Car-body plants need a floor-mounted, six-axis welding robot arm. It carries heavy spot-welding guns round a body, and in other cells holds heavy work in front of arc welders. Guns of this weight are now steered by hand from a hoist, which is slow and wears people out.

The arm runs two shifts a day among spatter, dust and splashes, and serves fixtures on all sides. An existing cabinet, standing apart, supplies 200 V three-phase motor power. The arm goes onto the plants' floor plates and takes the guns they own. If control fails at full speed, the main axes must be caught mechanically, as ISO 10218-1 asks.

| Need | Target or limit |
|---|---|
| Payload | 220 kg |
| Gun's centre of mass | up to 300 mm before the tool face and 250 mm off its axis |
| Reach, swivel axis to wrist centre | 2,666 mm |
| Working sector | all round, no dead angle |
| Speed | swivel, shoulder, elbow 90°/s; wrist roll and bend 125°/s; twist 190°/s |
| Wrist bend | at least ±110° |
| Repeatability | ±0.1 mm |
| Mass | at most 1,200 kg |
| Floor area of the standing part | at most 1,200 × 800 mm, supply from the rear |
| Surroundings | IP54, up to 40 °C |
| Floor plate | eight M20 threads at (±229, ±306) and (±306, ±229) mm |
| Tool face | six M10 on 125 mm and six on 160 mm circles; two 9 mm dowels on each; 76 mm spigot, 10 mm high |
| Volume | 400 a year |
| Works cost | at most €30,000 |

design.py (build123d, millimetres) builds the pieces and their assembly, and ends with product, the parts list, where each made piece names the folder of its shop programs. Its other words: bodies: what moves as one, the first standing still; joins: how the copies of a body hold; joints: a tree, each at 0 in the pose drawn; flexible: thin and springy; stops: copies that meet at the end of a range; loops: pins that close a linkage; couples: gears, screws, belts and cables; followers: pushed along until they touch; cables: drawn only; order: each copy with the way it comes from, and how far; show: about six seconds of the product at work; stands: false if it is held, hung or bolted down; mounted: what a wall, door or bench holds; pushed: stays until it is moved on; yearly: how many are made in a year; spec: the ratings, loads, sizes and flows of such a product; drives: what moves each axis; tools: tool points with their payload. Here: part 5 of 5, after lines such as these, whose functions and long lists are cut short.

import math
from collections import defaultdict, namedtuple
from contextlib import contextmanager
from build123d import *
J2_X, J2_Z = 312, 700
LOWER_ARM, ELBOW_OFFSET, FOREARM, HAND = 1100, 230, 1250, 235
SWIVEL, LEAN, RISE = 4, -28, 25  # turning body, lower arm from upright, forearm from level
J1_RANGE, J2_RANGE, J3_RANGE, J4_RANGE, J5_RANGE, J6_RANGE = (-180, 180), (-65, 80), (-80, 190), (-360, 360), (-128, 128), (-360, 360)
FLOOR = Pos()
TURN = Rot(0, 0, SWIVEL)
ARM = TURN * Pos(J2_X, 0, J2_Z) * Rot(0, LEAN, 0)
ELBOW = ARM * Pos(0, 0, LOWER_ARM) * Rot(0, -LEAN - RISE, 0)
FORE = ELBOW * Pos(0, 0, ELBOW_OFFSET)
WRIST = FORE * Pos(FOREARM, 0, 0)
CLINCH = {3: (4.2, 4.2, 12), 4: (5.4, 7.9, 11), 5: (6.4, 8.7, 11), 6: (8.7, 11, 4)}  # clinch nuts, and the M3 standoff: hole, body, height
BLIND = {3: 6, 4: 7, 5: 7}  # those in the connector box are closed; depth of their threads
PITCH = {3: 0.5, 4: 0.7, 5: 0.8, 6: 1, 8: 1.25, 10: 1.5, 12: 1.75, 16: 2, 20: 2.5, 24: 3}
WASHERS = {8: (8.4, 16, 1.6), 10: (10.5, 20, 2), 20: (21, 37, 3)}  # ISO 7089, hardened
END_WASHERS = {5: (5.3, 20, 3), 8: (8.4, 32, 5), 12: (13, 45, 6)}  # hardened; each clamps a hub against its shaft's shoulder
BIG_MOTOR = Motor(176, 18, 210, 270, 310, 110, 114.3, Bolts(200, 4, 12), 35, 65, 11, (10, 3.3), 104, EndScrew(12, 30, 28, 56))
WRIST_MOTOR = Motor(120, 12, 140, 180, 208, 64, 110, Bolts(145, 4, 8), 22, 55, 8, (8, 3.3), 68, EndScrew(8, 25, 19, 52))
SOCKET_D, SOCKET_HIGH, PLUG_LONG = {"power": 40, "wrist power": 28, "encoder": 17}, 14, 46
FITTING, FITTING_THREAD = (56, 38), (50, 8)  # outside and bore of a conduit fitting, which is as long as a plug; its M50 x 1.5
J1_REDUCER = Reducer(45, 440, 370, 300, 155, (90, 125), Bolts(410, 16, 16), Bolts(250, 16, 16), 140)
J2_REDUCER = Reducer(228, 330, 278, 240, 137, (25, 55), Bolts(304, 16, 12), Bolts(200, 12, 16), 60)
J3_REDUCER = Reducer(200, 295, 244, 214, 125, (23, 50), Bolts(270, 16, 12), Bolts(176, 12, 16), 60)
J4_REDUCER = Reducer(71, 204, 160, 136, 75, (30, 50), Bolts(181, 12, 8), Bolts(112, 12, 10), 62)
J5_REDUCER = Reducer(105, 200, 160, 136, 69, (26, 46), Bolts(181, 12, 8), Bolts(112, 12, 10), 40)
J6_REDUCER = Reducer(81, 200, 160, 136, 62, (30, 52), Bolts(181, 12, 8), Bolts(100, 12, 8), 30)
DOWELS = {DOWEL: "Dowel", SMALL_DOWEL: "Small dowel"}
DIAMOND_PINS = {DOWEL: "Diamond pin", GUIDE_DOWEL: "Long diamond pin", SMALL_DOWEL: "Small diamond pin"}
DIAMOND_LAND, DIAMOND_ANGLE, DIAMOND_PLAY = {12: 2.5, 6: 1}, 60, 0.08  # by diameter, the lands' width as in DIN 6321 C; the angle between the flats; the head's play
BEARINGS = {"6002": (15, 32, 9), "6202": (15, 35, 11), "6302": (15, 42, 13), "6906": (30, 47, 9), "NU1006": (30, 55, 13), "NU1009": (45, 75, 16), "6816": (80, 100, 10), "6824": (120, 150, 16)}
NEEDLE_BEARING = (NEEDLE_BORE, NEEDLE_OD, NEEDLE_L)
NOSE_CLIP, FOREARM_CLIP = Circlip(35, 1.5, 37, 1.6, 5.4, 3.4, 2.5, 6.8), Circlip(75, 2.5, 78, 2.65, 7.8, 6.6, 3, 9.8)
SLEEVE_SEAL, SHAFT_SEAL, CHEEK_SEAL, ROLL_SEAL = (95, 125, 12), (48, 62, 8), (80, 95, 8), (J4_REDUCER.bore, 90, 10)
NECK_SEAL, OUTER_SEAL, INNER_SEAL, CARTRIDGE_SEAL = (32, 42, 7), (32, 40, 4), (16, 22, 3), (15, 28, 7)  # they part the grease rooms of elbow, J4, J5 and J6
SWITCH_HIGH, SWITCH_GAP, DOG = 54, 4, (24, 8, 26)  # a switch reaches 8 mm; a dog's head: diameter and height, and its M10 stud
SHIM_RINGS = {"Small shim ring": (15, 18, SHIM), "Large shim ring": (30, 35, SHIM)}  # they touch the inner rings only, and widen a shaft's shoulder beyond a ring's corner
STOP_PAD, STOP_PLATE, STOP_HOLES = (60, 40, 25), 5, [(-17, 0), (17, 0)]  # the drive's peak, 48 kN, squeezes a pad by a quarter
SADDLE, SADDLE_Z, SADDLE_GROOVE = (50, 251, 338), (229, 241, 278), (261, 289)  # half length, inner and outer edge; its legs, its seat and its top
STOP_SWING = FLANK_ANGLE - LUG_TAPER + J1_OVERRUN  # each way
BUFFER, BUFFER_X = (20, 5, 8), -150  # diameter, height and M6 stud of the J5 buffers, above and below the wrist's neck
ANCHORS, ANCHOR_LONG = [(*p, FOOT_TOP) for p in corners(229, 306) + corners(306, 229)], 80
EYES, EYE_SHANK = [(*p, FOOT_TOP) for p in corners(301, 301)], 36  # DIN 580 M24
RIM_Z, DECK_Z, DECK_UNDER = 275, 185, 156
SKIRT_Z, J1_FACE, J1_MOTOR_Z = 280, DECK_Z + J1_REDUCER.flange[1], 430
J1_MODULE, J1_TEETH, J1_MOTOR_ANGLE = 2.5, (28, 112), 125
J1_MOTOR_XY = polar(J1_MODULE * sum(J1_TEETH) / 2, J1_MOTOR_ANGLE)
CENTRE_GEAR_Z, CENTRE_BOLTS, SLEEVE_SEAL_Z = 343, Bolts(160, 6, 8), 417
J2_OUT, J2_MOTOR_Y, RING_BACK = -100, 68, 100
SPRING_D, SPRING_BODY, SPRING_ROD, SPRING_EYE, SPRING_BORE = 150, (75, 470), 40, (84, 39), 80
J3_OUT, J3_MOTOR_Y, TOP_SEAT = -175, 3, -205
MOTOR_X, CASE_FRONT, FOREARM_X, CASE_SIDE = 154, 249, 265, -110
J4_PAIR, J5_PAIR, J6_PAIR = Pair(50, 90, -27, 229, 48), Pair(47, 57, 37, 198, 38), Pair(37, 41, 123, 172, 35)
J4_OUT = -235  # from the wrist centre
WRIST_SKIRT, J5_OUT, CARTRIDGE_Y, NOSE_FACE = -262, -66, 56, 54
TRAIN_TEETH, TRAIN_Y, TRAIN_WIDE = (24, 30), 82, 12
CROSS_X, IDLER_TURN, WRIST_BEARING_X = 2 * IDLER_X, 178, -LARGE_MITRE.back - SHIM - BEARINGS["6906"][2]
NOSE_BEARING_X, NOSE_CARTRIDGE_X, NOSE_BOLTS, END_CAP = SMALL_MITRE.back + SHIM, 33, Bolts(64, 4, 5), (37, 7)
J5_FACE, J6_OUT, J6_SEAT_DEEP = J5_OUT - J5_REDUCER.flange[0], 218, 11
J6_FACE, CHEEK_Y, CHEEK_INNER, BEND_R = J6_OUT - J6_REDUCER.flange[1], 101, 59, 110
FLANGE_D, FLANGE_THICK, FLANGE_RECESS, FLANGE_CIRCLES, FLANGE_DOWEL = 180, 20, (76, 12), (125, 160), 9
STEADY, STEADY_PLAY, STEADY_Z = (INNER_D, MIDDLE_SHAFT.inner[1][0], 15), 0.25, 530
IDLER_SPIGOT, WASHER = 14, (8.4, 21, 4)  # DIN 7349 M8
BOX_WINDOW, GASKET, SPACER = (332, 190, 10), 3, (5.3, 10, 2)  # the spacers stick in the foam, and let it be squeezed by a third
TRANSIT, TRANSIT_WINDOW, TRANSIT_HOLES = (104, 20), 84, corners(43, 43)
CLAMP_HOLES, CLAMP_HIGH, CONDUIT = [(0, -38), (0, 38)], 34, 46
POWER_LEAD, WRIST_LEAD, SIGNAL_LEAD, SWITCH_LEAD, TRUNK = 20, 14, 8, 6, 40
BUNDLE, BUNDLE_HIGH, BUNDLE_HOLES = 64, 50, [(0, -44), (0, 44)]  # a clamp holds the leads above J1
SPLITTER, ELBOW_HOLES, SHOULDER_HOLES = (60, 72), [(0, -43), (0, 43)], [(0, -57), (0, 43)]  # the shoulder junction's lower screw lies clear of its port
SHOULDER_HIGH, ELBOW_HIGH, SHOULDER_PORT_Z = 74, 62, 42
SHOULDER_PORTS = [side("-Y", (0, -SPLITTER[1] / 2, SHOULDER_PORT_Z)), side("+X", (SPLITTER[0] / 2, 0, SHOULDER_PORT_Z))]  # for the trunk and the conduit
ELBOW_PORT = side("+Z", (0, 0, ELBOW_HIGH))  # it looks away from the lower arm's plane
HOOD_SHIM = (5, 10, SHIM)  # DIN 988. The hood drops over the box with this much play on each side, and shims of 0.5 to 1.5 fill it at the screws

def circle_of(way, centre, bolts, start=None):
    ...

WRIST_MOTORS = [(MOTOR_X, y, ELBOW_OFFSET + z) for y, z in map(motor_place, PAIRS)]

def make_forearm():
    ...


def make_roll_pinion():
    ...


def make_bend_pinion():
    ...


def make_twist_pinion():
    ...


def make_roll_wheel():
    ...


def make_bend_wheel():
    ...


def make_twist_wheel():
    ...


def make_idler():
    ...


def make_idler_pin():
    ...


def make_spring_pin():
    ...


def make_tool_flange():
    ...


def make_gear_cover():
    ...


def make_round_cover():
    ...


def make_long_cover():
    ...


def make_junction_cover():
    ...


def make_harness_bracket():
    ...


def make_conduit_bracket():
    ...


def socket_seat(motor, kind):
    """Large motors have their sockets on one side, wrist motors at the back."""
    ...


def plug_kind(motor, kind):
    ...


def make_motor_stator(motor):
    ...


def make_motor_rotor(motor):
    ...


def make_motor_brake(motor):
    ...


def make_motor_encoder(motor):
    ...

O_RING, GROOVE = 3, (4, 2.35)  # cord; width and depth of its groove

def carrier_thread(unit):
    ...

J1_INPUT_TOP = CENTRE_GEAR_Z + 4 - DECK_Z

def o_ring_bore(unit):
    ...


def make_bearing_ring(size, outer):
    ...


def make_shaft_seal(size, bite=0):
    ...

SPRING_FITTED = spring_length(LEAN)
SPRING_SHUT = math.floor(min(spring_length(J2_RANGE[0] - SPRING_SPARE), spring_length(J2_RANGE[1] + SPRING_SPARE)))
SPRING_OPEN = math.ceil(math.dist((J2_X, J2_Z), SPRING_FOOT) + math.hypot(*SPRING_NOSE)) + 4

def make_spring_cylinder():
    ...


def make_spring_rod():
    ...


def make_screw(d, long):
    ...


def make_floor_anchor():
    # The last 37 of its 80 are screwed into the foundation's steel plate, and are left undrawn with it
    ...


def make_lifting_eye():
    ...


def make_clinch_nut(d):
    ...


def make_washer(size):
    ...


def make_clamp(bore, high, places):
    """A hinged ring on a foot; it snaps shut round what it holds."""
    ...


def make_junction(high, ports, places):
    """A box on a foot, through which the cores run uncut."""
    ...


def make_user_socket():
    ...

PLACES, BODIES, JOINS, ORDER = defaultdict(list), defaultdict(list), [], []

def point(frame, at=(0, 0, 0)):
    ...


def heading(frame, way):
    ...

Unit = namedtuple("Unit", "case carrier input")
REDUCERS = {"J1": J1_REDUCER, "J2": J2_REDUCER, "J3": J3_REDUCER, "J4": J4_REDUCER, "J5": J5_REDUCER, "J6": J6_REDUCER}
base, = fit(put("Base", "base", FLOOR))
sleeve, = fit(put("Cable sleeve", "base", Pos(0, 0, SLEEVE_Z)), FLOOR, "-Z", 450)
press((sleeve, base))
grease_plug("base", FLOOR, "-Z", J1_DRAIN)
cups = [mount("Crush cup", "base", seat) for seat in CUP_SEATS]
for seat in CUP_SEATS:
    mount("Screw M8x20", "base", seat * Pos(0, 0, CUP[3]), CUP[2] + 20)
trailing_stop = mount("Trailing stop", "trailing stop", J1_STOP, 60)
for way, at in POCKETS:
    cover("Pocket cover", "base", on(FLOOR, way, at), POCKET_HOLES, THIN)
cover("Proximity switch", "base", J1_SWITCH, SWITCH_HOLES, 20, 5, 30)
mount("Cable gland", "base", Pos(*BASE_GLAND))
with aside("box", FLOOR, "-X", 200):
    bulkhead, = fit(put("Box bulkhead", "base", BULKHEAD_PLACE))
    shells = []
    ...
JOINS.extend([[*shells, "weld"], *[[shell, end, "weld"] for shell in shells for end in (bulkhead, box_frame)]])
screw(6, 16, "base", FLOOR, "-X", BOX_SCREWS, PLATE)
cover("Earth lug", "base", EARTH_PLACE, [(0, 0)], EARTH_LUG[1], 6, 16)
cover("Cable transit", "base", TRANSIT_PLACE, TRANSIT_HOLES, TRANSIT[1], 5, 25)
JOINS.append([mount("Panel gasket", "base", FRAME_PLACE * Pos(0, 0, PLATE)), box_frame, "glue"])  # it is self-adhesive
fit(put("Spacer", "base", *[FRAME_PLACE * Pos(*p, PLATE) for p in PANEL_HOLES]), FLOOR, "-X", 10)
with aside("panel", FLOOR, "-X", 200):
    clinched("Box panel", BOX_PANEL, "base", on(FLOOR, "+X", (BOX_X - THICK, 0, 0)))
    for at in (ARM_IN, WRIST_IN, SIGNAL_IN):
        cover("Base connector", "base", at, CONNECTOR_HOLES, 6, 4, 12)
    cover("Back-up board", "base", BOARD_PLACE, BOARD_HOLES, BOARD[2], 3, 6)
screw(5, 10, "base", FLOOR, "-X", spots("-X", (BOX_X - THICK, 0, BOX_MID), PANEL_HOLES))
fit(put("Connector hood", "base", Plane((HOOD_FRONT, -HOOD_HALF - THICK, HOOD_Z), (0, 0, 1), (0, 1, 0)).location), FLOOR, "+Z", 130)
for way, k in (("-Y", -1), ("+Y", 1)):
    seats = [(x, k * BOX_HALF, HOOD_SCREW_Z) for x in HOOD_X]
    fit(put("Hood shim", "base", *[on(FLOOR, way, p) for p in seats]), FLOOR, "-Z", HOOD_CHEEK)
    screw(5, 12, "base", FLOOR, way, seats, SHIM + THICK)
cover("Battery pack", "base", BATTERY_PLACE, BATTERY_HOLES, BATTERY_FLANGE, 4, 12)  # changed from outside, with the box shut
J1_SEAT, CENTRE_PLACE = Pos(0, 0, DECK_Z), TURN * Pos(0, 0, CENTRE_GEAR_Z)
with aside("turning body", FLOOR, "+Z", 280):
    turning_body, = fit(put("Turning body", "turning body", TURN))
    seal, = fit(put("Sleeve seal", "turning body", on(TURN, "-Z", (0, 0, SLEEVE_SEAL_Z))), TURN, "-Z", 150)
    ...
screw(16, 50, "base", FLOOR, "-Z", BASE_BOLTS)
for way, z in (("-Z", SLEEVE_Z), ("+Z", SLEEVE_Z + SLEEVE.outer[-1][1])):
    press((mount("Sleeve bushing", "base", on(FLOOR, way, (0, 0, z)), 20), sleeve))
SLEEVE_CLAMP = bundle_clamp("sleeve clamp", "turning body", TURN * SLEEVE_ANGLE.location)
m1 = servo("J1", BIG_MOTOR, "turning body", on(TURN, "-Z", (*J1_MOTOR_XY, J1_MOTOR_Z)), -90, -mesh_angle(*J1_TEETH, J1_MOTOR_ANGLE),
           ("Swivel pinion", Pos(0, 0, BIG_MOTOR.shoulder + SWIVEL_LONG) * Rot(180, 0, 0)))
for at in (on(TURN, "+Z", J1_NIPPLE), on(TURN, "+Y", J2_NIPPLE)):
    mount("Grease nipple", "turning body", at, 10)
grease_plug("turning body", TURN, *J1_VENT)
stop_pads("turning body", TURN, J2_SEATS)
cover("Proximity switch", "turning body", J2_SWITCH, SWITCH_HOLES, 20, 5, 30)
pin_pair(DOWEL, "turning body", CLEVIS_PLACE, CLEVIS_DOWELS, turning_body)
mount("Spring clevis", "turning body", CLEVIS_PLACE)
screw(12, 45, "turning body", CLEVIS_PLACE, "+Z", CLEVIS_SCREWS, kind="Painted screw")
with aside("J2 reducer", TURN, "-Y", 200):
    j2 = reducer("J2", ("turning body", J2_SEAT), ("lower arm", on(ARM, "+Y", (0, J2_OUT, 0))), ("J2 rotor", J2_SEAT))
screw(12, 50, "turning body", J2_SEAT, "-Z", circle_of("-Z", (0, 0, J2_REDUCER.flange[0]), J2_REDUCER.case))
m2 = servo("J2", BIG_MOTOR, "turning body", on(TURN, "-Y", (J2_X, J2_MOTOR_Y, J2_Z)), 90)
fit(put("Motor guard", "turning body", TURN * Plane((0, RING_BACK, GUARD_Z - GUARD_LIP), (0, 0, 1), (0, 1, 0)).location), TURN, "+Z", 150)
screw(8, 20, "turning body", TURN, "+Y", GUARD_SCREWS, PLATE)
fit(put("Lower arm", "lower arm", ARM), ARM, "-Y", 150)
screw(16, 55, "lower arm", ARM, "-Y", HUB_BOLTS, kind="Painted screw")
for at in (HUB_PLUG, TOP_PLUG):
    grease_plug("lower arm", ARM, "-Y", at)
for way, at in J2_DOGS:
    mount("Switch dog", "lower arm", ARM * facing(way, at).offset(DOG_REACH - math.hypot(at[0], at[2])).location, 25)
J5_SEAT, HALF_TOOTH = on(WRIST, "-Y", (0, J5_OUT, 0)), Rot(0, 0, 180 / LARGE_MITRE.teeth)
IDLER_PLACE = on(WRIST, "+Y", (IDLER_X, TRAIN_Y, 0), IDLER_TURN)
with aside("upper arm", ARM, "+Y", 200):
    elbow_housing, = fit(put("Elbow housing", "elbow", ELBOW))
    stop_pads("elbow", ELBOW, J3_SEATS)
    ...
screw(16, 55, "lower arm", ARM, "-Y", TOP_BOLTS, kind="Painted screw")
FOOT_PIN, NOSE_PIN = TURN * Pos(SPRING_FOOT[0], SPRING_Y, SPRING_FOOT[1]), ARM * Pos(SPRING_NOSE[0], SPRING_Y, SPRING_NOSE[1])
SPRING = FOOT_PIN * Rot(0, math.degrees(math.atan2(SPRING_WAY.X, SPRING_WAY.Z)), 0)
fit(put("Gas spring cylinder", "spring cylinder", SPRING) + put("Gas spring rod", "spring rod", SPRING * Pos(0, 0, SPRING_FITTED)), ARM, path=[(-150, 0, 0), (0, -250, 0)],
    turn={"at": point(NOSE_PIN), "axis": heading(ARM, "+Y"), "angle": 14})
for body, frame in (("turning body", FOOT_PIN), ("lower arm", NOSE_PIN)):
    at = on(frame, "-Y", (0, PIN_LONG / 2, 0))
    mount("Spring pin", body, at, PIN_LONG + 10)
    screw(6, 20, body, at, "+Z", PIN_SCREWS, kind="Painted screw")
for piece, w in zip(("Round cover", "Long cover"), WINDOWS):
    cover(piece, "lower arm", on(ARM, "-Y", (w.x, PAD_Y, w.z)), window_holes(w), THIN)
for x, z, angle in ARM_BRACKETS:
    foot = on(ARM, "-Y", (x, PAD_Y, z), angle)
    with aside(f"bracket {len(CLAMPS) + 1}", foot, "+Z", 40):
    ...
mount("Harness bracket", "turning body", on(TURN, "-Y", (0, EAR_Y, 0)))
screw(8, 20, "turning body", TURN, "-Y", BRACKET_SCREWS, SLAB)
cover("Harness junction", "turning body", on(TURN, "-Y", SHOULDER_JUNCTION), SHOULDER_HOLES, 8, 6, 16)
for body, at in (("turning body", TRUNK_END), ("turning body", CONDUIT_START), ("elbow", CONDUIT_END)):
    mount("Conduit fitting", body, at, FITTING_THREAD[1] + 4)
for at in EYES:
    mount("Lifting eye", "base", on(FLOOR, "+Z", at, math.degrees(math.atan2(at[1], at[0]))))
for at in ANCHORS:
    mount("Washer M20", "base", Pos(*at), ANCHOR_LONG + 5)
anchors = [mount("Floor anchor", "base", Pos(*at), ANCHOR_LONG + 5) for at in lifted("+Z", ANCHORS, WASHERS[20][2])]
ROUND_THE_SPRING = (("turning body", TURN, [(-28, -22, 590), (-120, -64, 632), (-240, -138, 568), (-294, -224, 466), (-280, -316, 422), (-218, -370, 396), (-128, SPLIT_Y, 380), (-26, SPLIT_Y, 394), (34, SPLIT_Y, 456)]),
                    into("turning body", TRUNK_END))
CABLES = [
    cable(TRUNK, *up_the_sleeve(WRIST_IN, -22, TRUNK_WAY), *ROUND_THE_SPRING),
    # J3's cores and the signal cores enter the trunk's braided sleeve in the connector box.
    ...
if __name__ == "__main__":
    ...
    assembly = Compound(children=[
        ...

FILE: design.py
        PLACES["Gear cover"][0] * make_gear_cover(),  # Gear cover-1
        PLACES["Idler pin"][0] * make_idler_pin(),  # Idler pin-1
        PLACES["Thick washer"][0] * make_washer(WASHER),  # Thick washer-1
        *[at * piece for piece in [make_washer(WASHERS[8])] for at in PLACES["Washer M8"]],  # Washer M8
        *[at * piece for piece in [make_washer(WASHERS[10])] for at in PLACES["Washer M10"]],  # Washer M10
        *[at * piece for piece in [make_washer(WASHERS[20])] for at in PLACES["Washer M20"]],  # Washer M20
        *[at * piece for piece in [make_screw(8, 16)] for at in PLACES["Screw M8x16"]],  # Screw M8x16
        PLACES["Idler"][0] * make_idler(),  # Idler-1
        *[at * piece for piece in [make_screw(5, 20)] for at in PLACES["Painted screw M5x20"]],  # Painted screw M5x20
        PLACES["Tool flange"][0] * make_tool_flange(),  # Tool flange-1
        PLACES["Forearm"][0] * make_forearm(),  # Forearm-1
        PLACES["Shaft seal"][0] * make_shaft_seal(SHAFT_SEAL),  # Shaft seal-1
        PLACES["Roll seal"][0] * make_shaft_seal(ROLL_SEAL),  # Roll seal-1
        PLACES["Bearing NU1009 inner ring"][0] * make_bearing_ring("NU1009", False),  # Bearing NU1009 inner ring-1
        PLACES["Bearing NU1009 outer ring"][0] * make_bearing_ring("NU1009", True),  # Bearing NU1009 outer ring-1
        *[at * piece for piece in [make_screw(8, 60)] for at in PLACES["Painted screw M8x60"]],  # Painted screw M8x60
        PLACES["Roll wheel"][0] * make_roll_wheel(),  # Roll wheel-1
        PLACES["Bend wheel"][0] * make_bend_wheel(),  # Bend wheel-1
        PLACES["Twist wheel"][0] * make_twist_wheel(),  # Twist wheel-1
        *[at * piece for piece in [make_screw(10, 40)] for at in PLACES["Painted screw M10x40"]],  # Painted screw M10x40
        *[at * piece for piece in [make_motor_stator(WRIST_MOTOR)] for at in PLACES["Wrist motor stator"]],  # Wrist motor stator
        *[at * piece for piece in [make_motor_rotor(WRIST_MOTOR)] for at in PLACES["Wrist motor rotor"]],  # Wrist motor rotor
        *[at * piece for piece in [make_motor_brake(WRIST_MOTOR)] for at in PLACES["Wrist motor brake"]],  # Wrist motor brake
        *[at * piece for piece in [make_motor_encoder(WRIST_MOTOR)] for at in PLACES["Wrist motor encoder"]],  # Wrist motor encoder
        PLACES["Roll pinion"][0] * make_roll_pinion(),  # Roll pinion-1
        *[at * piece for piece in [make_screw(8, 25)] for at in PLACES["Screw M8x25"]],  # Screw M8x25
        PLACES["Bend pinion"][0] * make_bend_pinion(),  # Bend pinion-1
        PLACES["Twist pinion"][0] * make_twist_pinion(),  # Twist pinion-1
        PLACES["Junction cover"][0] * make_junction_cover(),  # Junction cover-1
        *[at * piece for piece in [make_screw(6, 16)] for at in PLACES["Screw M6x16"]],  # Screw M6x16
        *[at * piece for piece in [make_user_socket()] for at in PLACES["User socket"]],  # User socket
        PLACES["Harness junction"][0] * make_junction(SHOULDER_HIGH, SHOULDER_PORTS, SHOULDER_HOLES),  # Harness junction-1
        PLACES["Elbow junction"][0] * make_junction(ELBOW_HIGH, [ELBOW_PORT], ELBOW_HOLES),  # Elbow junction-1
        PLACES["Gas spring cylinder"][0] * make_spring_cylinder(),  # Gas spring cylinder-1
        PLACES["Gas spring rod"][0] * make_spring_rod(),  # Gas spring rod-1
        *[at * piece for piece in [make_spring_pin()] for at in PLACES["Spring pin"]],  # Spring pin
        *[at * piece for piece in [make_screw(6, 20)] for at in PLACES["Painted screw M6x20"]],  # Painted screw M6x20
        PLACES["Round cover"][0] * make_round_cover(),  # Round cover-1
        PLACES["Long cover"][0] * make_long_cover(),  # Long cover-1
        *[at * piece for piece in [make_conduit_bracket()] for at in PLACES["Conduit bracket"]],  # Conduit bracket
        *[at * piece for piece in [make_clinch_nut(6)] for at in PLACES["Clinch nut M6"]],  # Clinch nut M6
        *[at * piece for piece in [make_clamp(CONDUIT + 1, CLAMP_HIGH, CLAMP_HOLES)] for at in PLACES["Conduit clamp"]],  # Conduit clamp
        PLACES["Harness bracket"][0] * make_harness_bracket(),  # Harness bracket-1
        *[at * piece for piece in [make_lifting_eye()] for at in PLACES["Lifting eye"]],  # Lifting eye
        *[at * piece for piece in [make_floor_anchor()] for at in PLACES["Floor anchor"]],  # Floor anchor
    ])


WHITE, BLACK, STEEL = "#ececea paint", "#242222 paint", "steel"
IRON, ALLOY, SHEET_STEEL, GEAR_STEEL = "ductile iron", "aluminium A356", "steel DC01", "case-hardening steel 16MnCr5"
MADE = {
    (IRON, WHITE): ["Base", "Turning body", "Lower arm", "Spring clevis", "Wrist body"],
    (ALLOY, WHITE): ["Elbow housing", "Forearm", "Tilting housing", "Bend cover"],
    ("aluminium 6061-T6", WHITE): ["Gear cover"],
    (GEAR_STEEL, STEEL): ["Centre gear", "Swivel pinion", "Roll pinion", "Bend pinion", "Twist pinion", "Roll wheel", "Bend wheel", "Twist wheel", "Cross shaft", "Idler"],
    ("steel C45", STEEL): ["Cable sleeve", "Outer shaft", "Middle shaft", "Bearing cartridge", "Nose cartridge", "Idler pin"],
    ("hardened shaft steel", STEEL): ["Inner shaft"],
    ("steel C45", "blackened steel"): ["Tool flange"],
    ("alloy steel 42CrMo4", WHITE): ["Spring pin", "Trailing stop"],
    (SHEET_STEEL, WHITE): ["Box shell", "Box panel"],
    (SHEET_STEEL, BLACK): ["Connector hood", "Pocket cover", "Round cover", "Long cover"],
    ("mild steel S235", BLACK): ["Junction cover", "Motor guard", "Harness bracket", "Conduit bracket", "Clamp angle"],
    ("mild steel S235", WHITE): ["Crush cup", "Box bulkhead", "Box frame"],
    ("foam", "black rubber"): ["Panel gasket"],
    ("FR4", "green plastic"): ["Back-up board"],
}


def bought(name, finish, grams=None, material=None, threads=None):
    return {word: value for word, value in dict(bought=name, finish=finish, grams=grams, material=material, threads=threads).items() if value}


def thread(male, d, start, end, pitch=None):
    return {"male": male, "d": d, "pitch": pitch or PITCH[d], "from": list(start), "to": list(end)}


def tapped(bolts, start, end):
    return [thread(False, bolts.d, (x, y, start), (x, y, end)) for x, y, _ in circle_of("+Z", (0, 0, 0), bolts)]


def stud(d, long, pitch=None):
    return [thread(True, d, (0, 0, 0), (0, 0, -long), pitch)]


def bearing_piece(size):
    kind, clearance = "cylindrical roller" if size.startswith("NU") else "deep-groove ball", "C4" if size == "6906" else "C3"
    return bought("{} bearing {} {}, {} x {} x {}".format(kind, size, clearance, *BEARINGS[size]), STEEL)


def reducer_pieces(axis, rated, grams):
    unit = REDUCERS[axis]
    name = f"cycloidal reducer {unit.d}, ratio {unit.ratio}, {rated} N m, with main bearings and seals"
    threads = (tapped(unit.case, *unit.flange[::-1]) if unit is J4_REDUCER else None, None if unit in (J4_REDUCER, J5_REDUCER) else tapped(unit.out, 0, carrier_thread(unit)),
               tapped(CENTRE_BOLTS, J1_INPUT_TOP, J1_INPUT_TOP - 20) if unit is J1_REDUCER else None)
    return {f"{axis} reducer {part}": bought(name, finish, g, "steel", t) for part, finish, g, t in zip(Unit._fields, (WHITE, STEEL, STEEL), grams, threads)}


def coupling(kind, *sockets):
    """The thread on each socket or, with none given, in the plug's coupling nut."""
    return [thread(bool(sockets), SOCKET_D[kind], point(at.location), point(at.location, (0, 0, SOCKET_HIGH)), 1 if kind == "encoder" else 1.5) for at in sockets or [Plane.XY]]


def ports(*seats):
    return [thread(False, FITTING_THREAD[0], point(at.location), point(at.location, (0, 0, -4)), 1.5) for at in seats]


def motor_pieces(size, motor, name, grams):
    end = [thread(False, motor.end.d, (0, 0, motor.reach), (0, 0, motor.reach - motor.end.deep))]
    threads = (None, end, *(coupling(plug_kind(motor, kind), socket_seat(motor, kind)) for kind in ("power", "encoder")))
    return {f"{size} motor {part}": bought(name, STEEL if part == "rotor" else BLACK, g, threads=t) for part, g, t in zip(("stator", "rotor", "brake", "encoder"), grams, threads)}


def hinge(name, parent, moves, frame, way, at=(0, 0, 0), span=None):
    return {"name": name, "type": "hinge", "on": parent, "moves": moves, "at": point(frame, at), "axis": heading(frame, way), **({"range": list(span)} if span else {})}


def couple(follows, drive, ratio, *between, **more):
    return {"follows": follows, "drive": drive, "ratio": ratio, "between": list(between), **more}


def drive(joint, motor, rated, peak, speed, **more):
    return {"joint": joint, "by": [motor.stator, motor.rotor], "rated": rated, "peak": peak, "speed": speed, "brake": True, **more}


def pose(seconds, *angles):
    return {"move": {f"J{k + 1}": angle for k, angle in enumerate(angles)}, "seconds": seconds}


GAS_SPRING = f"nitrogen gas spring, 34 kN rising to 38 kN, stroke {SPRING_OPEN - SPRING_SHUT}, with spherical eyes"
product = {
    "name": "Six-axis welding and handling robot, 220 kg",
    "yearly": 400,
    "pieces": {
        **{name: {"folder": name.lower().replace(" ", "_").replace("-", ""), "material": material, "finish": finish} for (material, finish), names in MADE.items() for name in names},
        # Cap screws are class 12.9, so that each reducer's flanges hold over twice its rated torque by friction; all screws go in with thread-locker.
        # On aluminium the heads bear on hardened washers, and M8 is tightened to 24 kN and M10 to 36 kN: 165 MPa under the washer, and under two thirds of what the threads strip at.
        **{name: bought(("ISO4026 " if name.startswith("Set") else "ISO4762 ") + name.split()[-1], WHITE if name.startswith("Painted") else "blackened steel") for name in PLACES if "crew M" in name},
        "Clinch nut M6": bought("CLINCH M6", "zinc steel"),
        **{f"Clinch nut M{d}": bought(f"blind self-clinching nut M{d}, closed end, zinc steel", "zinc steel", material="steel", threads=[thread(False, d, (0, 0, -0.9), (0, 0, BLIND[d] - 0.9))]) for d in (4, 5)},
        **{f"Washer M{d}": bought(f"ISO7089 M{d}", "blackened steel" if d == 20 else WHITE) for d in WASHERS},
        **{name: bought("shim ring {} x {} x {}, hardened steel".format(*size), STEEL) for name, size in SHIM_RINGS.items()},
        # The end screws are drawn to 15 kN (M8) and 25 kN (M12): each pinion then holds its motor's peak torque by friction, and its key doesn't rock.
        **{f"End washer M{d}": bought("shaft end washer {} x {} x {}, hardened steel".format(*size), "blackened steel", material="steel") for d, size in END_WASHERS.items()},
        **{f"Circlip {clip.bore}": {**bought("bore circlip DIN 472 {} x {}, groove {} x {}".format(*clip), "blackened steel", material="spring steel"), "flexible": True} for clip in (NOSE_CLIP, FOREARM_CLIP)},
        **{f"Needle bearing {part}": bought("drawn cup needle bearing HK1612, {} x {} x {}".format(*NEEDLE_BEARING), STEEL, grams, "steel") for part, grams in (("cup", 6.6), ("needles", 5.4))},
        # The bearings are open, and have more clearance than their two fits take: C3, and C4 for the thin 6906, both of whose rings are tight.
        **{name: bearing_piece(name.split()[1]) for name in PLACES if name.startswith("Bearing") and name.endswith(" ring")},
        **{f"O-ring {unit.seat}": bought(f"ORING {o_ring_bore(unit)}x{O_RING}", "black rubber") for unit in REDUCERS.values()},
        **{name: bought("rotary shaft seal {} x {} x {}, type A, nbr".format(*size), "black rubber", material="rubber") for name, size in (("Sleeve seal", SLEEVE_SEAL), ("Shaft seal", SHAFT_SEAL), ("Cheek seal", CHEEK_SEAL), ("Roll seal", ROLL_SEAL), ("Neck seal", NECK_SEAL), ("Cartridge seal", CARTRIDGE_SEAL))},
        **{name: bought("grease sealing ring {} x {} x {}, type G, nbr".format(*size), "black rubber", material="rubber") for name, size in (("Outer seal", OUTER_SEAL), ("Inner seal", INNER_SEAL))},
        **reducer_pieces("J1", 4900, (34000, 33000, 5000)), **reducer_pieces("J2", 4900, (20000, 33000, 2500)), **reducer_pieces("J3", 4400, (16000, 25000, 2500)),
        **reducer_pieces("J4", 1470, (5500, 5500, 800)), **reducer_pieces("J5", 1470, (4800, 5800, 900)), **reducer_pieces("J6", 1080, (4000, 4600, 500)),
        **motor_pieces("Large", BIG_MOTOR, "AC servo motor 200 V 5 kW, 32 N m, 4000 rpm top, 176 frame, with 24 V brake, 17-bit absolute encoder and thermistor", (16700, 7900, 4000, 600)),
        **motor_pieces("Wrist", WRIST_MOTOR, "AC servo motor 200 V 3 kW, 14.3 N m, 3500 rpm top, 120 frame, with 24 V brake, 17-bit absolute encoder and thermistor", (7600, 3400, 1800, 300)),
        "Power plug": bought("keyed circular plug M40, 4 power contacts for 16 mm2 and 4 signal contacts, 600 V 75 A", "black plastic", 260, threads=coupling("power")),
        "Wrist power plug": bought("keyed circular plug, 4 power contacts for 6 mm2 and 4 signal contacts, 600 V 46 A", "black plastic", 120, threads=coupling("wrist power")),
        "Conduit fitting": bought(f"split conduit fitting M50 x 1.5, for {TRUNK} to {CONDUIT} mm, PA6, IP66", "black plastic", 75, threads=stud(*FITTING_THREAD, 1.5)),
        "Encoder plug": bought("keyed circular plug, 10 contacts, shielded", "black plastic", 40, threads=coupling("encoder")),
        "Small mitre gear": bought("zerol mitre gear module 2.5, 18 teeth, hardened and ground, bore 15 with keyway 5", STEEL, material="steel"),
        "Large mitre gear": bought("zerol mitre gear module 2.5, 32 teeth, hardened and ground, bore 30 with keyway 8", STEEL, material="steel"),
        "Parallel key": bought("parallel key DIN6885 A 5 x 5 x 14, steel C45", STEEL),
        "Wide parallel key": bought("parallel key DIN6885 A 8 x 7 x 14, steel C45", STEEL),
        "End cap": bought("bore sealing cap {} x {}, steel in nbr".format(*END_CAP), "black rubber", 12),
        "Gas spring cylinder": bought(GAS_SPRING, WHITE, 19000), "Gas spring rod": bought(GAS_SPRING, "chrome", 6000),
        "Buffer": bought("flat polyurethane buffer {} x {}, 95 Shore A, stud M6".format(*BUFFER), "black rubber", 8, threads=stud(6, BUFFER[2])),
        "Stop pad": bought("polyurethane stop pad {} x {} x {}, 95 Shore A, on a steel plate".format(*STOP_PAD), "black rubber", 140),
        # A dog stands free of its seat at the height that is set; the nylon patch in its thread keeps it there.
        "Switch dog": bought("adjustable stop bolt M10 x 26, flat hexagon head 24, with nylon locking patch", WHITE, 45, "steel", [thread(True, 10, (0, 0, -DOG[1]), (0, 0, -DOG[1] - DOG[2]))]),
        **{name: bought("ISO2338 {}x{}".format(*size), STEEL) for size, name in DOWELS.items()},
        **{name: bought(f"diamond locating pin {d} x {long}, shank n6, head {d - DIAMOND_PLAY:g}, hardened steel", STEEL, material="steel") for (d, long), name in DIAMOND_PINS.items()},

        "Thick washer": bought("heavy washer DIN7349 M8, 21 x 4, zinc steel", "zinc steel"),
        "Steady bush": {**bought("piston guide strip {} x {} x {}, PTFE with bronze, cut to length".format(*STEADY), "brown plastic", 3.3, "PTFE"), "flexible": True},
        "Sleeve bushing": bought("push-in cable bushing for an 84 mm bore, ribbed, PA6", "black plastic", 14),
        "Earth lug": bought("crimp ring terminal M6, 16 mm2", "tin", 7, "copper"),
        "Grease plug": bought("taper screw plug DIN906 M10x1, steel, hexagon socket 5", "blackened steel", 3.9, threads=stud(10, 8, 1)),
        "Floor anchor": bought(f"foundation bolt M20, {ANCHOR_LONG} long, socket head, class 12.9", "blackened steel", 270, "steel"),
        "Lifting eye": bought("eye bolt DIN580 M24, 1800 kg, steel C15E", WHITE, 809, threads=stud(24, EYE_SHANK)),
        "Grease nipple": bought("cone-head lubricating nipple M10x1, zinc-plated", "zinc steel", 6.1, threads=stud(10, 5.5, 1)),
        "Proximity switch": bought("inductive proximity switch 24 V, 8 mm flush, two normally closed outputs", "black plastic", 150),
        "Conduit clamp": bought(f"conduit holder for {CONDUIT} mm, PA6", "black plastic", 90),
        "Harness clamp": bought(f"hinged cable clamp for {BUNDLE} mm, PA6 with rubber insert", "black plastic", 140),
        "Harness junction": bought("sealed conduit elbow box with two M50 ports and a lid, PA6", "black plastic", 140, threads=ports(*SHOULDER_PORTS)),
        "Elbow junction": bought("conduit break-out box with one M50 port, PA6, potted round the leads", "black plastic", 300, threads=ports(ELBOW_PORT)),
        "Base connector": bought("heavy-duty bulkhead connector size 24 B, 600 V, IP65 with flange gasket, for six click-in modules: 2 x 80 A, 3 x 40 A or 12 x 10 A", "grey paint", 450),
        "User socket": bought("circular panel socket M20x1, 12 contacts, 24 V", "zinc steel", 35, threads=stud(20, 8, 1)),
        "Cable gland": bought("split cable gland M16 x 1.5, for plugged cables of 5 to 9 mm", "black plastic", 9, threads=stud(16, 8, 1.5)),
        "Standoff": bought(f"blind self-clinching standoff M3 x {CLINCH[3][2]}, zinc steel", "zinc steel", material="steel", threads=[thread(False, 3, (0, 0, CLINCH[3][2]), (0, 0, CLINCH[3][2] - BLIND[3]))]),
        "Hood shim": bought("shim ring {} x {} x {}, DIN 988, picked to suit from 0.5 to 1.5, stainless steel".format(*HOOD_SHIM), STEEL, material="stainless steel 304"),
        "Spacer": bought("spacer ring {} x {} x {}, stainless steel".format(*SPACER), STEEL, material="stainless steel 304"),
        "Cable transit": bought("split cable transit frame {0} x {0} x {1}, PA6, with rubber inserts that grip and a flange gasket, IP65".format(*TRANSIT), "black plastic", 210),
        "Battery pack": bought("encoder battery pack 3.6 V 8 Ah, lithium primary, in a sealed panel case with flange gasket, fuse and plug", "black plastic", 90),
    },
    "bodies": dict(BODIES),
    # Flanges, covers and motor faces of the gear rooms, and the connector box's bulkhead, are bedded in liquid gasket, which isn't drawn
    # Each reducer lies between a nipple and an outlet plug, and is flushed through with semi-fluid grease, NLGI 00: J1 from its roof to the plug under the deck (the upper plug vents it),
    # J2 and J3 from the motor's side to the hub, J4 from the collar to the wrist's neck, J5 from the gear cover to the bend cover, J6 from the tilting housing to the tool flange.
    # Seals between the three shafts, at both ends of each ring gap, and one in the second cartridge keep the elbow's gear case and the rooms of J4, J5 and J6 apart.
    # A clinch nut's press is the sheet flowing into its undercut, and a seal's is its oversize rubber rim; both are drawn at the hole's size
    "joins": JOINS,
    "joints": [
        # The six ranges are the controller's, and end short of the stops: J1's cups 1 degree on, J2's pads 3, J3's pads 1, and J5's buffers 2.
        # A crash at full speed crushes a pad or a cup, which is then changed; behind them, lugs and posts of the castings take the rest.
        hinge("J1", "base", "turning body", FLOOR, "+Z", (0, 0, DECK_Z), [a - SWIVEL for a in J1_RANGE]),
        hinge("J2", "turning body", "lower arm", ARM, "+Y", (0, J2_OUT, 0), [a - LEAN for a in J2_RANGE]),
        hinge("J3", "lower arm", "elbow", ELBOW, "-Y", (0, J3_OUT, 0), [a - LEAN - RISE for a in J3_RANGE]),
        hinge("J4", "elbow", "wrist", WRIST, "+X", (J4_OUT, 0, 0), J4_RANGE),
        hinge("J5", "wrist", "hand", WRIST, "-Y", (0, J5_OUT, 0), J5_RANGE),
        hinge("J6", "hand", "flange", WRIST, "+X", (J6_OUT, 0, 0), J6_RANGE),
        hinge("trailing stop", "base", "trailing stop", FLOOR, "+Z", (0, 0, SADDLE_Z[1]), (-STOP_SWING, STOP_SWING)),  # its groove runs on the cast rim, and the skirt keeps it there
        hinge("J1 input", "turning body", "J1 input", CENTRE_PLACE, "+Z"),
        hinge("J1 rotor", "turning body", "J1 rotor", TURN, "+Z", (*J1_MOTOR_XY, J1_MOTOR_Z)),
        hinge("J2 rotor", "turning body", "J2 rotor", TURN, "+Y", (J2_X, J2_MOTOR_Y, J2_Z)),
        hinge("J3 rotor", "elbow", "J3 rotor", ELBOW, "-Y", (0, J3_MOTOR_Y, 0)),
        *[hinge(f"{axis} rotor", "elbow", f"{axis} rotor", ELBOW, "+X", at) for axis, at in zip(("J4", "J5", "J6"), WRIST_MOTORS)],
        hinge("outer shaft", "elbow", "outer shaft", FORE, "+X", (FOREARM_X, 0, 0)),
        hinge("middle shaft", "elbow", "middle shaft", J4_WHEEL_PLACE, "+Z"),
        hinge("inner shaft", "elbow", "inner shaft", J5_WHEEL_PLACE, "+Z"),
        hinge("J5 input", "wrist", "J5 input", J5_SEAT, "+Z"),
        hinge("first cross shaft", "hand", "first cross shaft", WRIST, "+Y", (0, CARTRIDGE_Y, 0)),
        hinge("idler", "hand", "idler", IDLER_PLACE, "+Z"),
        hinge("second cross shaft", "hand", "second cross shaft", WRIST, "+Y", (CROSS_X, CARTRIDGE_Y, 0)),
        hinge("J6 input", "hand", "J6 input", WRIST, "+X", (J6_FACE, 0, 0)),
        hinge("spring foot", "turning body", "spring cylinder", FOOT_PIN, "+Y"),
        {"name": "spring stroke", "type": "slide", "on": "spring cylinder", "moves": "spring rod", "at": point(SPRING, (0, 0, SPRING_BODY[1])), "axis": heading(SPRING, "+Z"), "range": [SPRING_SHUT - SPRING_FITTED, SPRING_OPEN - SPRING_FITTED]},
    ],
    "stops": [{"joint": "trailing stop", "at": k * STOP_SWING, "between": [trailing_stop, cup]} for k, cup in zip((1, -1), cups)],
    "followers": [{"joint": "trailing stop", "between": [trailing_stop, turning_body], "pushed": True}],
    "loops": [{"between": ["spring rod", "lower arm"], "at": point(NOSE_PIN), "axis": heading(ARM, "+Y")}],
    "couples": [
        couple("J1 input", "J1", -J1_REDUCER.ratio, j1.input, j1.carrier, unit=True),
        couple("J1 rotor", "J1 input", -J1_TEETH[1] / J1_TEETH[0], m1.pinion, centre_gear),
        couple("J2 rotor", "J2", J2_REDUCER.ratio, j2.input, j2.carrier, unit=True),
        couple("J3 rotor", "J3", -J3_REDUCER.ratio, j3.input, j3.carrier, unit=True),
        couple("outer shaft", "J4", J4_REDUCER.ratio, j4.input, j4.carrier, unit=True),
        couple("J4 rotor", "outer shaft", -J4_PAIR.wheel / J4_PAIR.pinion, m4.pinion, roll_wheel),
        couple("J5 input", "J5", -J5_REDUCER.ratio, j5.input, j5.case, unit=True),
        # The wrist is a differential: the middle shaft also turns once with each turn of J4, and the J5 motor follows
        couple("middle shaft", "J5 input", 1, bend_mitre, j5_mitre),
        couple("J5 rotor", "middle shaft", -J5_PAIR.wheel / J5_PAIR.pinion, m5.pinion, bend_wheel),
        couple("J6 input", "J6", J6_REDUCER.ratio, j6.input, j6.carrier, unit=True),
        couple("second cross shaft", "J6 input", -1, second_mitre, j6_mitre),
        couple("idler", "second cross shaft", -TRAIN_TEETH[0] / TRAIN_TEETH[1], idler, second_shaft),
        couple("first cross shaft", "idler", -TRAIN_TEETH[1] / TRAIN_TEETH[0], first_shaft, idler),
        # The inner shaft also turns once with each turn of J4 and of J5, and the J6 motor follows both
        couple("inner shaft", "first cross shaft", -1, twist_mitre, first_mitre),
        couple("J6 rotor", "inner shaft", -J6_PAIR.wheel / J6_PAIR.pinion, m6.pinion, twist_wheel),
    ],
    # No rated torque is over the reducer's, or over the motor's through its gearing at 85 per cent, less 2 for each further mesh (J2 6200, J3 5440, J4 1520, J5 1470 N m).
    # The gas spring cuts J2's greatest standing load, with 220 kg at the flange, from 10000 to 4870 N m; J3's is 4270.
    # A gun at the wrist's full rated moment makes them 5770 and 5170: the motors hold that without a pause, and it is 47 per cent of J2's peak and 56 of J3's.
    # The reducers' ratings are for the mean torque while they turn, so work that stays at that limit shortens their life.
    # J1's motor could turn it at 133 degrees a second. Its driver is set to 100: a crush cup then has 8 per cent in hand, by estimate, while the motor still pushes at its peak.
    "drives": [drive("J1", m1, 3900, 9800, 100), drive("J2", m2, 4900, 12200, 105), drive("J3", m3, 4400, 9300, 115), drive("J4", m4, 1420, 3000, 145),
               drive("J5", m5, 1420, 3000, 145, **{"with": "J4"}), drive("J6", m6, 770, 1900, 220, **{"with": "J5"})],
    "tools": [{"on": flange, "at": point(WRIST, (HAND, 0, 0)), "payload_kg": 220}],
    # Rails, all from the controller's cabinet, which also holds the six servo drivers, the brake outputs and the two-channel stop circuit that cuts them:
    #   200 V three-phase from each driver, then each motor's power lead: 35 A (75 A for a second) for J1 to J3, on five 80 A modules of Base connector-1; 18 A (40 A) for J4 to J6, on three 40 A modules of Base connector-2.
    #   Earth: from each of these connectors' frames a core of each power lead to its motor's frame, and a lead of its own from Base connector-1 to the lug on the base.
    #   24 V, 1.3 A for each large brake and 0.8 A for each wrist brake, and the thermistor pairs: one 12-way module in each of the two, and cores of the same power leads.
    #   5 V, 0.15 A and a serial pair for each encoder: Base connector-3, then each motor's encoder lead.
    #   3.6 V, under 1 mA, for the encoders' turn counters: battery pack, back-up board, Base connector-3, cores of the encoder leads.
    #   24 V, 20 mA for each proximity switch, and 24 V, 2 A for the user sockets: Base connector-3.
    #   The J2 switch opens the stop circuit past either limit; at the J1 switch the circuit's monitor checks the encoder each time that J1 passes zero.
    # The harness is one made-up part, with no plug between the base's connectors and the motors: power and signals share no connector, and each circuit has its own screen.
    # The leads of J3 to J6 and the user sockets run in the trunk and the conduit as screened bunches of ETFE single cores, which fill 42 per cent of the conduit; they give off 15 W a metre at most.
    # It is fed down the sleeve before its modules are clicked in. The transit below J1 and the clamp above it take J1's twist off the contacts.
    "cables": CABLES,
    "order": ORDER,
    "show": [pose(1.5, -50, 55, -35, 0, 10, 0), pose(0.7, -38, 58, -30, 25, 20, 60), pose(1.4, 35, 78, -18, 0, -60, 180), pose(0.7, 48, 72, -12, -30, -75, 120), pose(1.7, 0, 0, 0, 0, 0, 0)],
    "stands": False,
    "mounted": [base, *anchors],
    "spec": {"grams": 955000, "volts": 200, "ip": 54, "loads": [{"on": flange, "newtons": 2160, "way": [0, 0, -1]}], "mates": [[flange, f"PCD {pcd}"] for pcd in FLANGE_CIRCLES]},
}
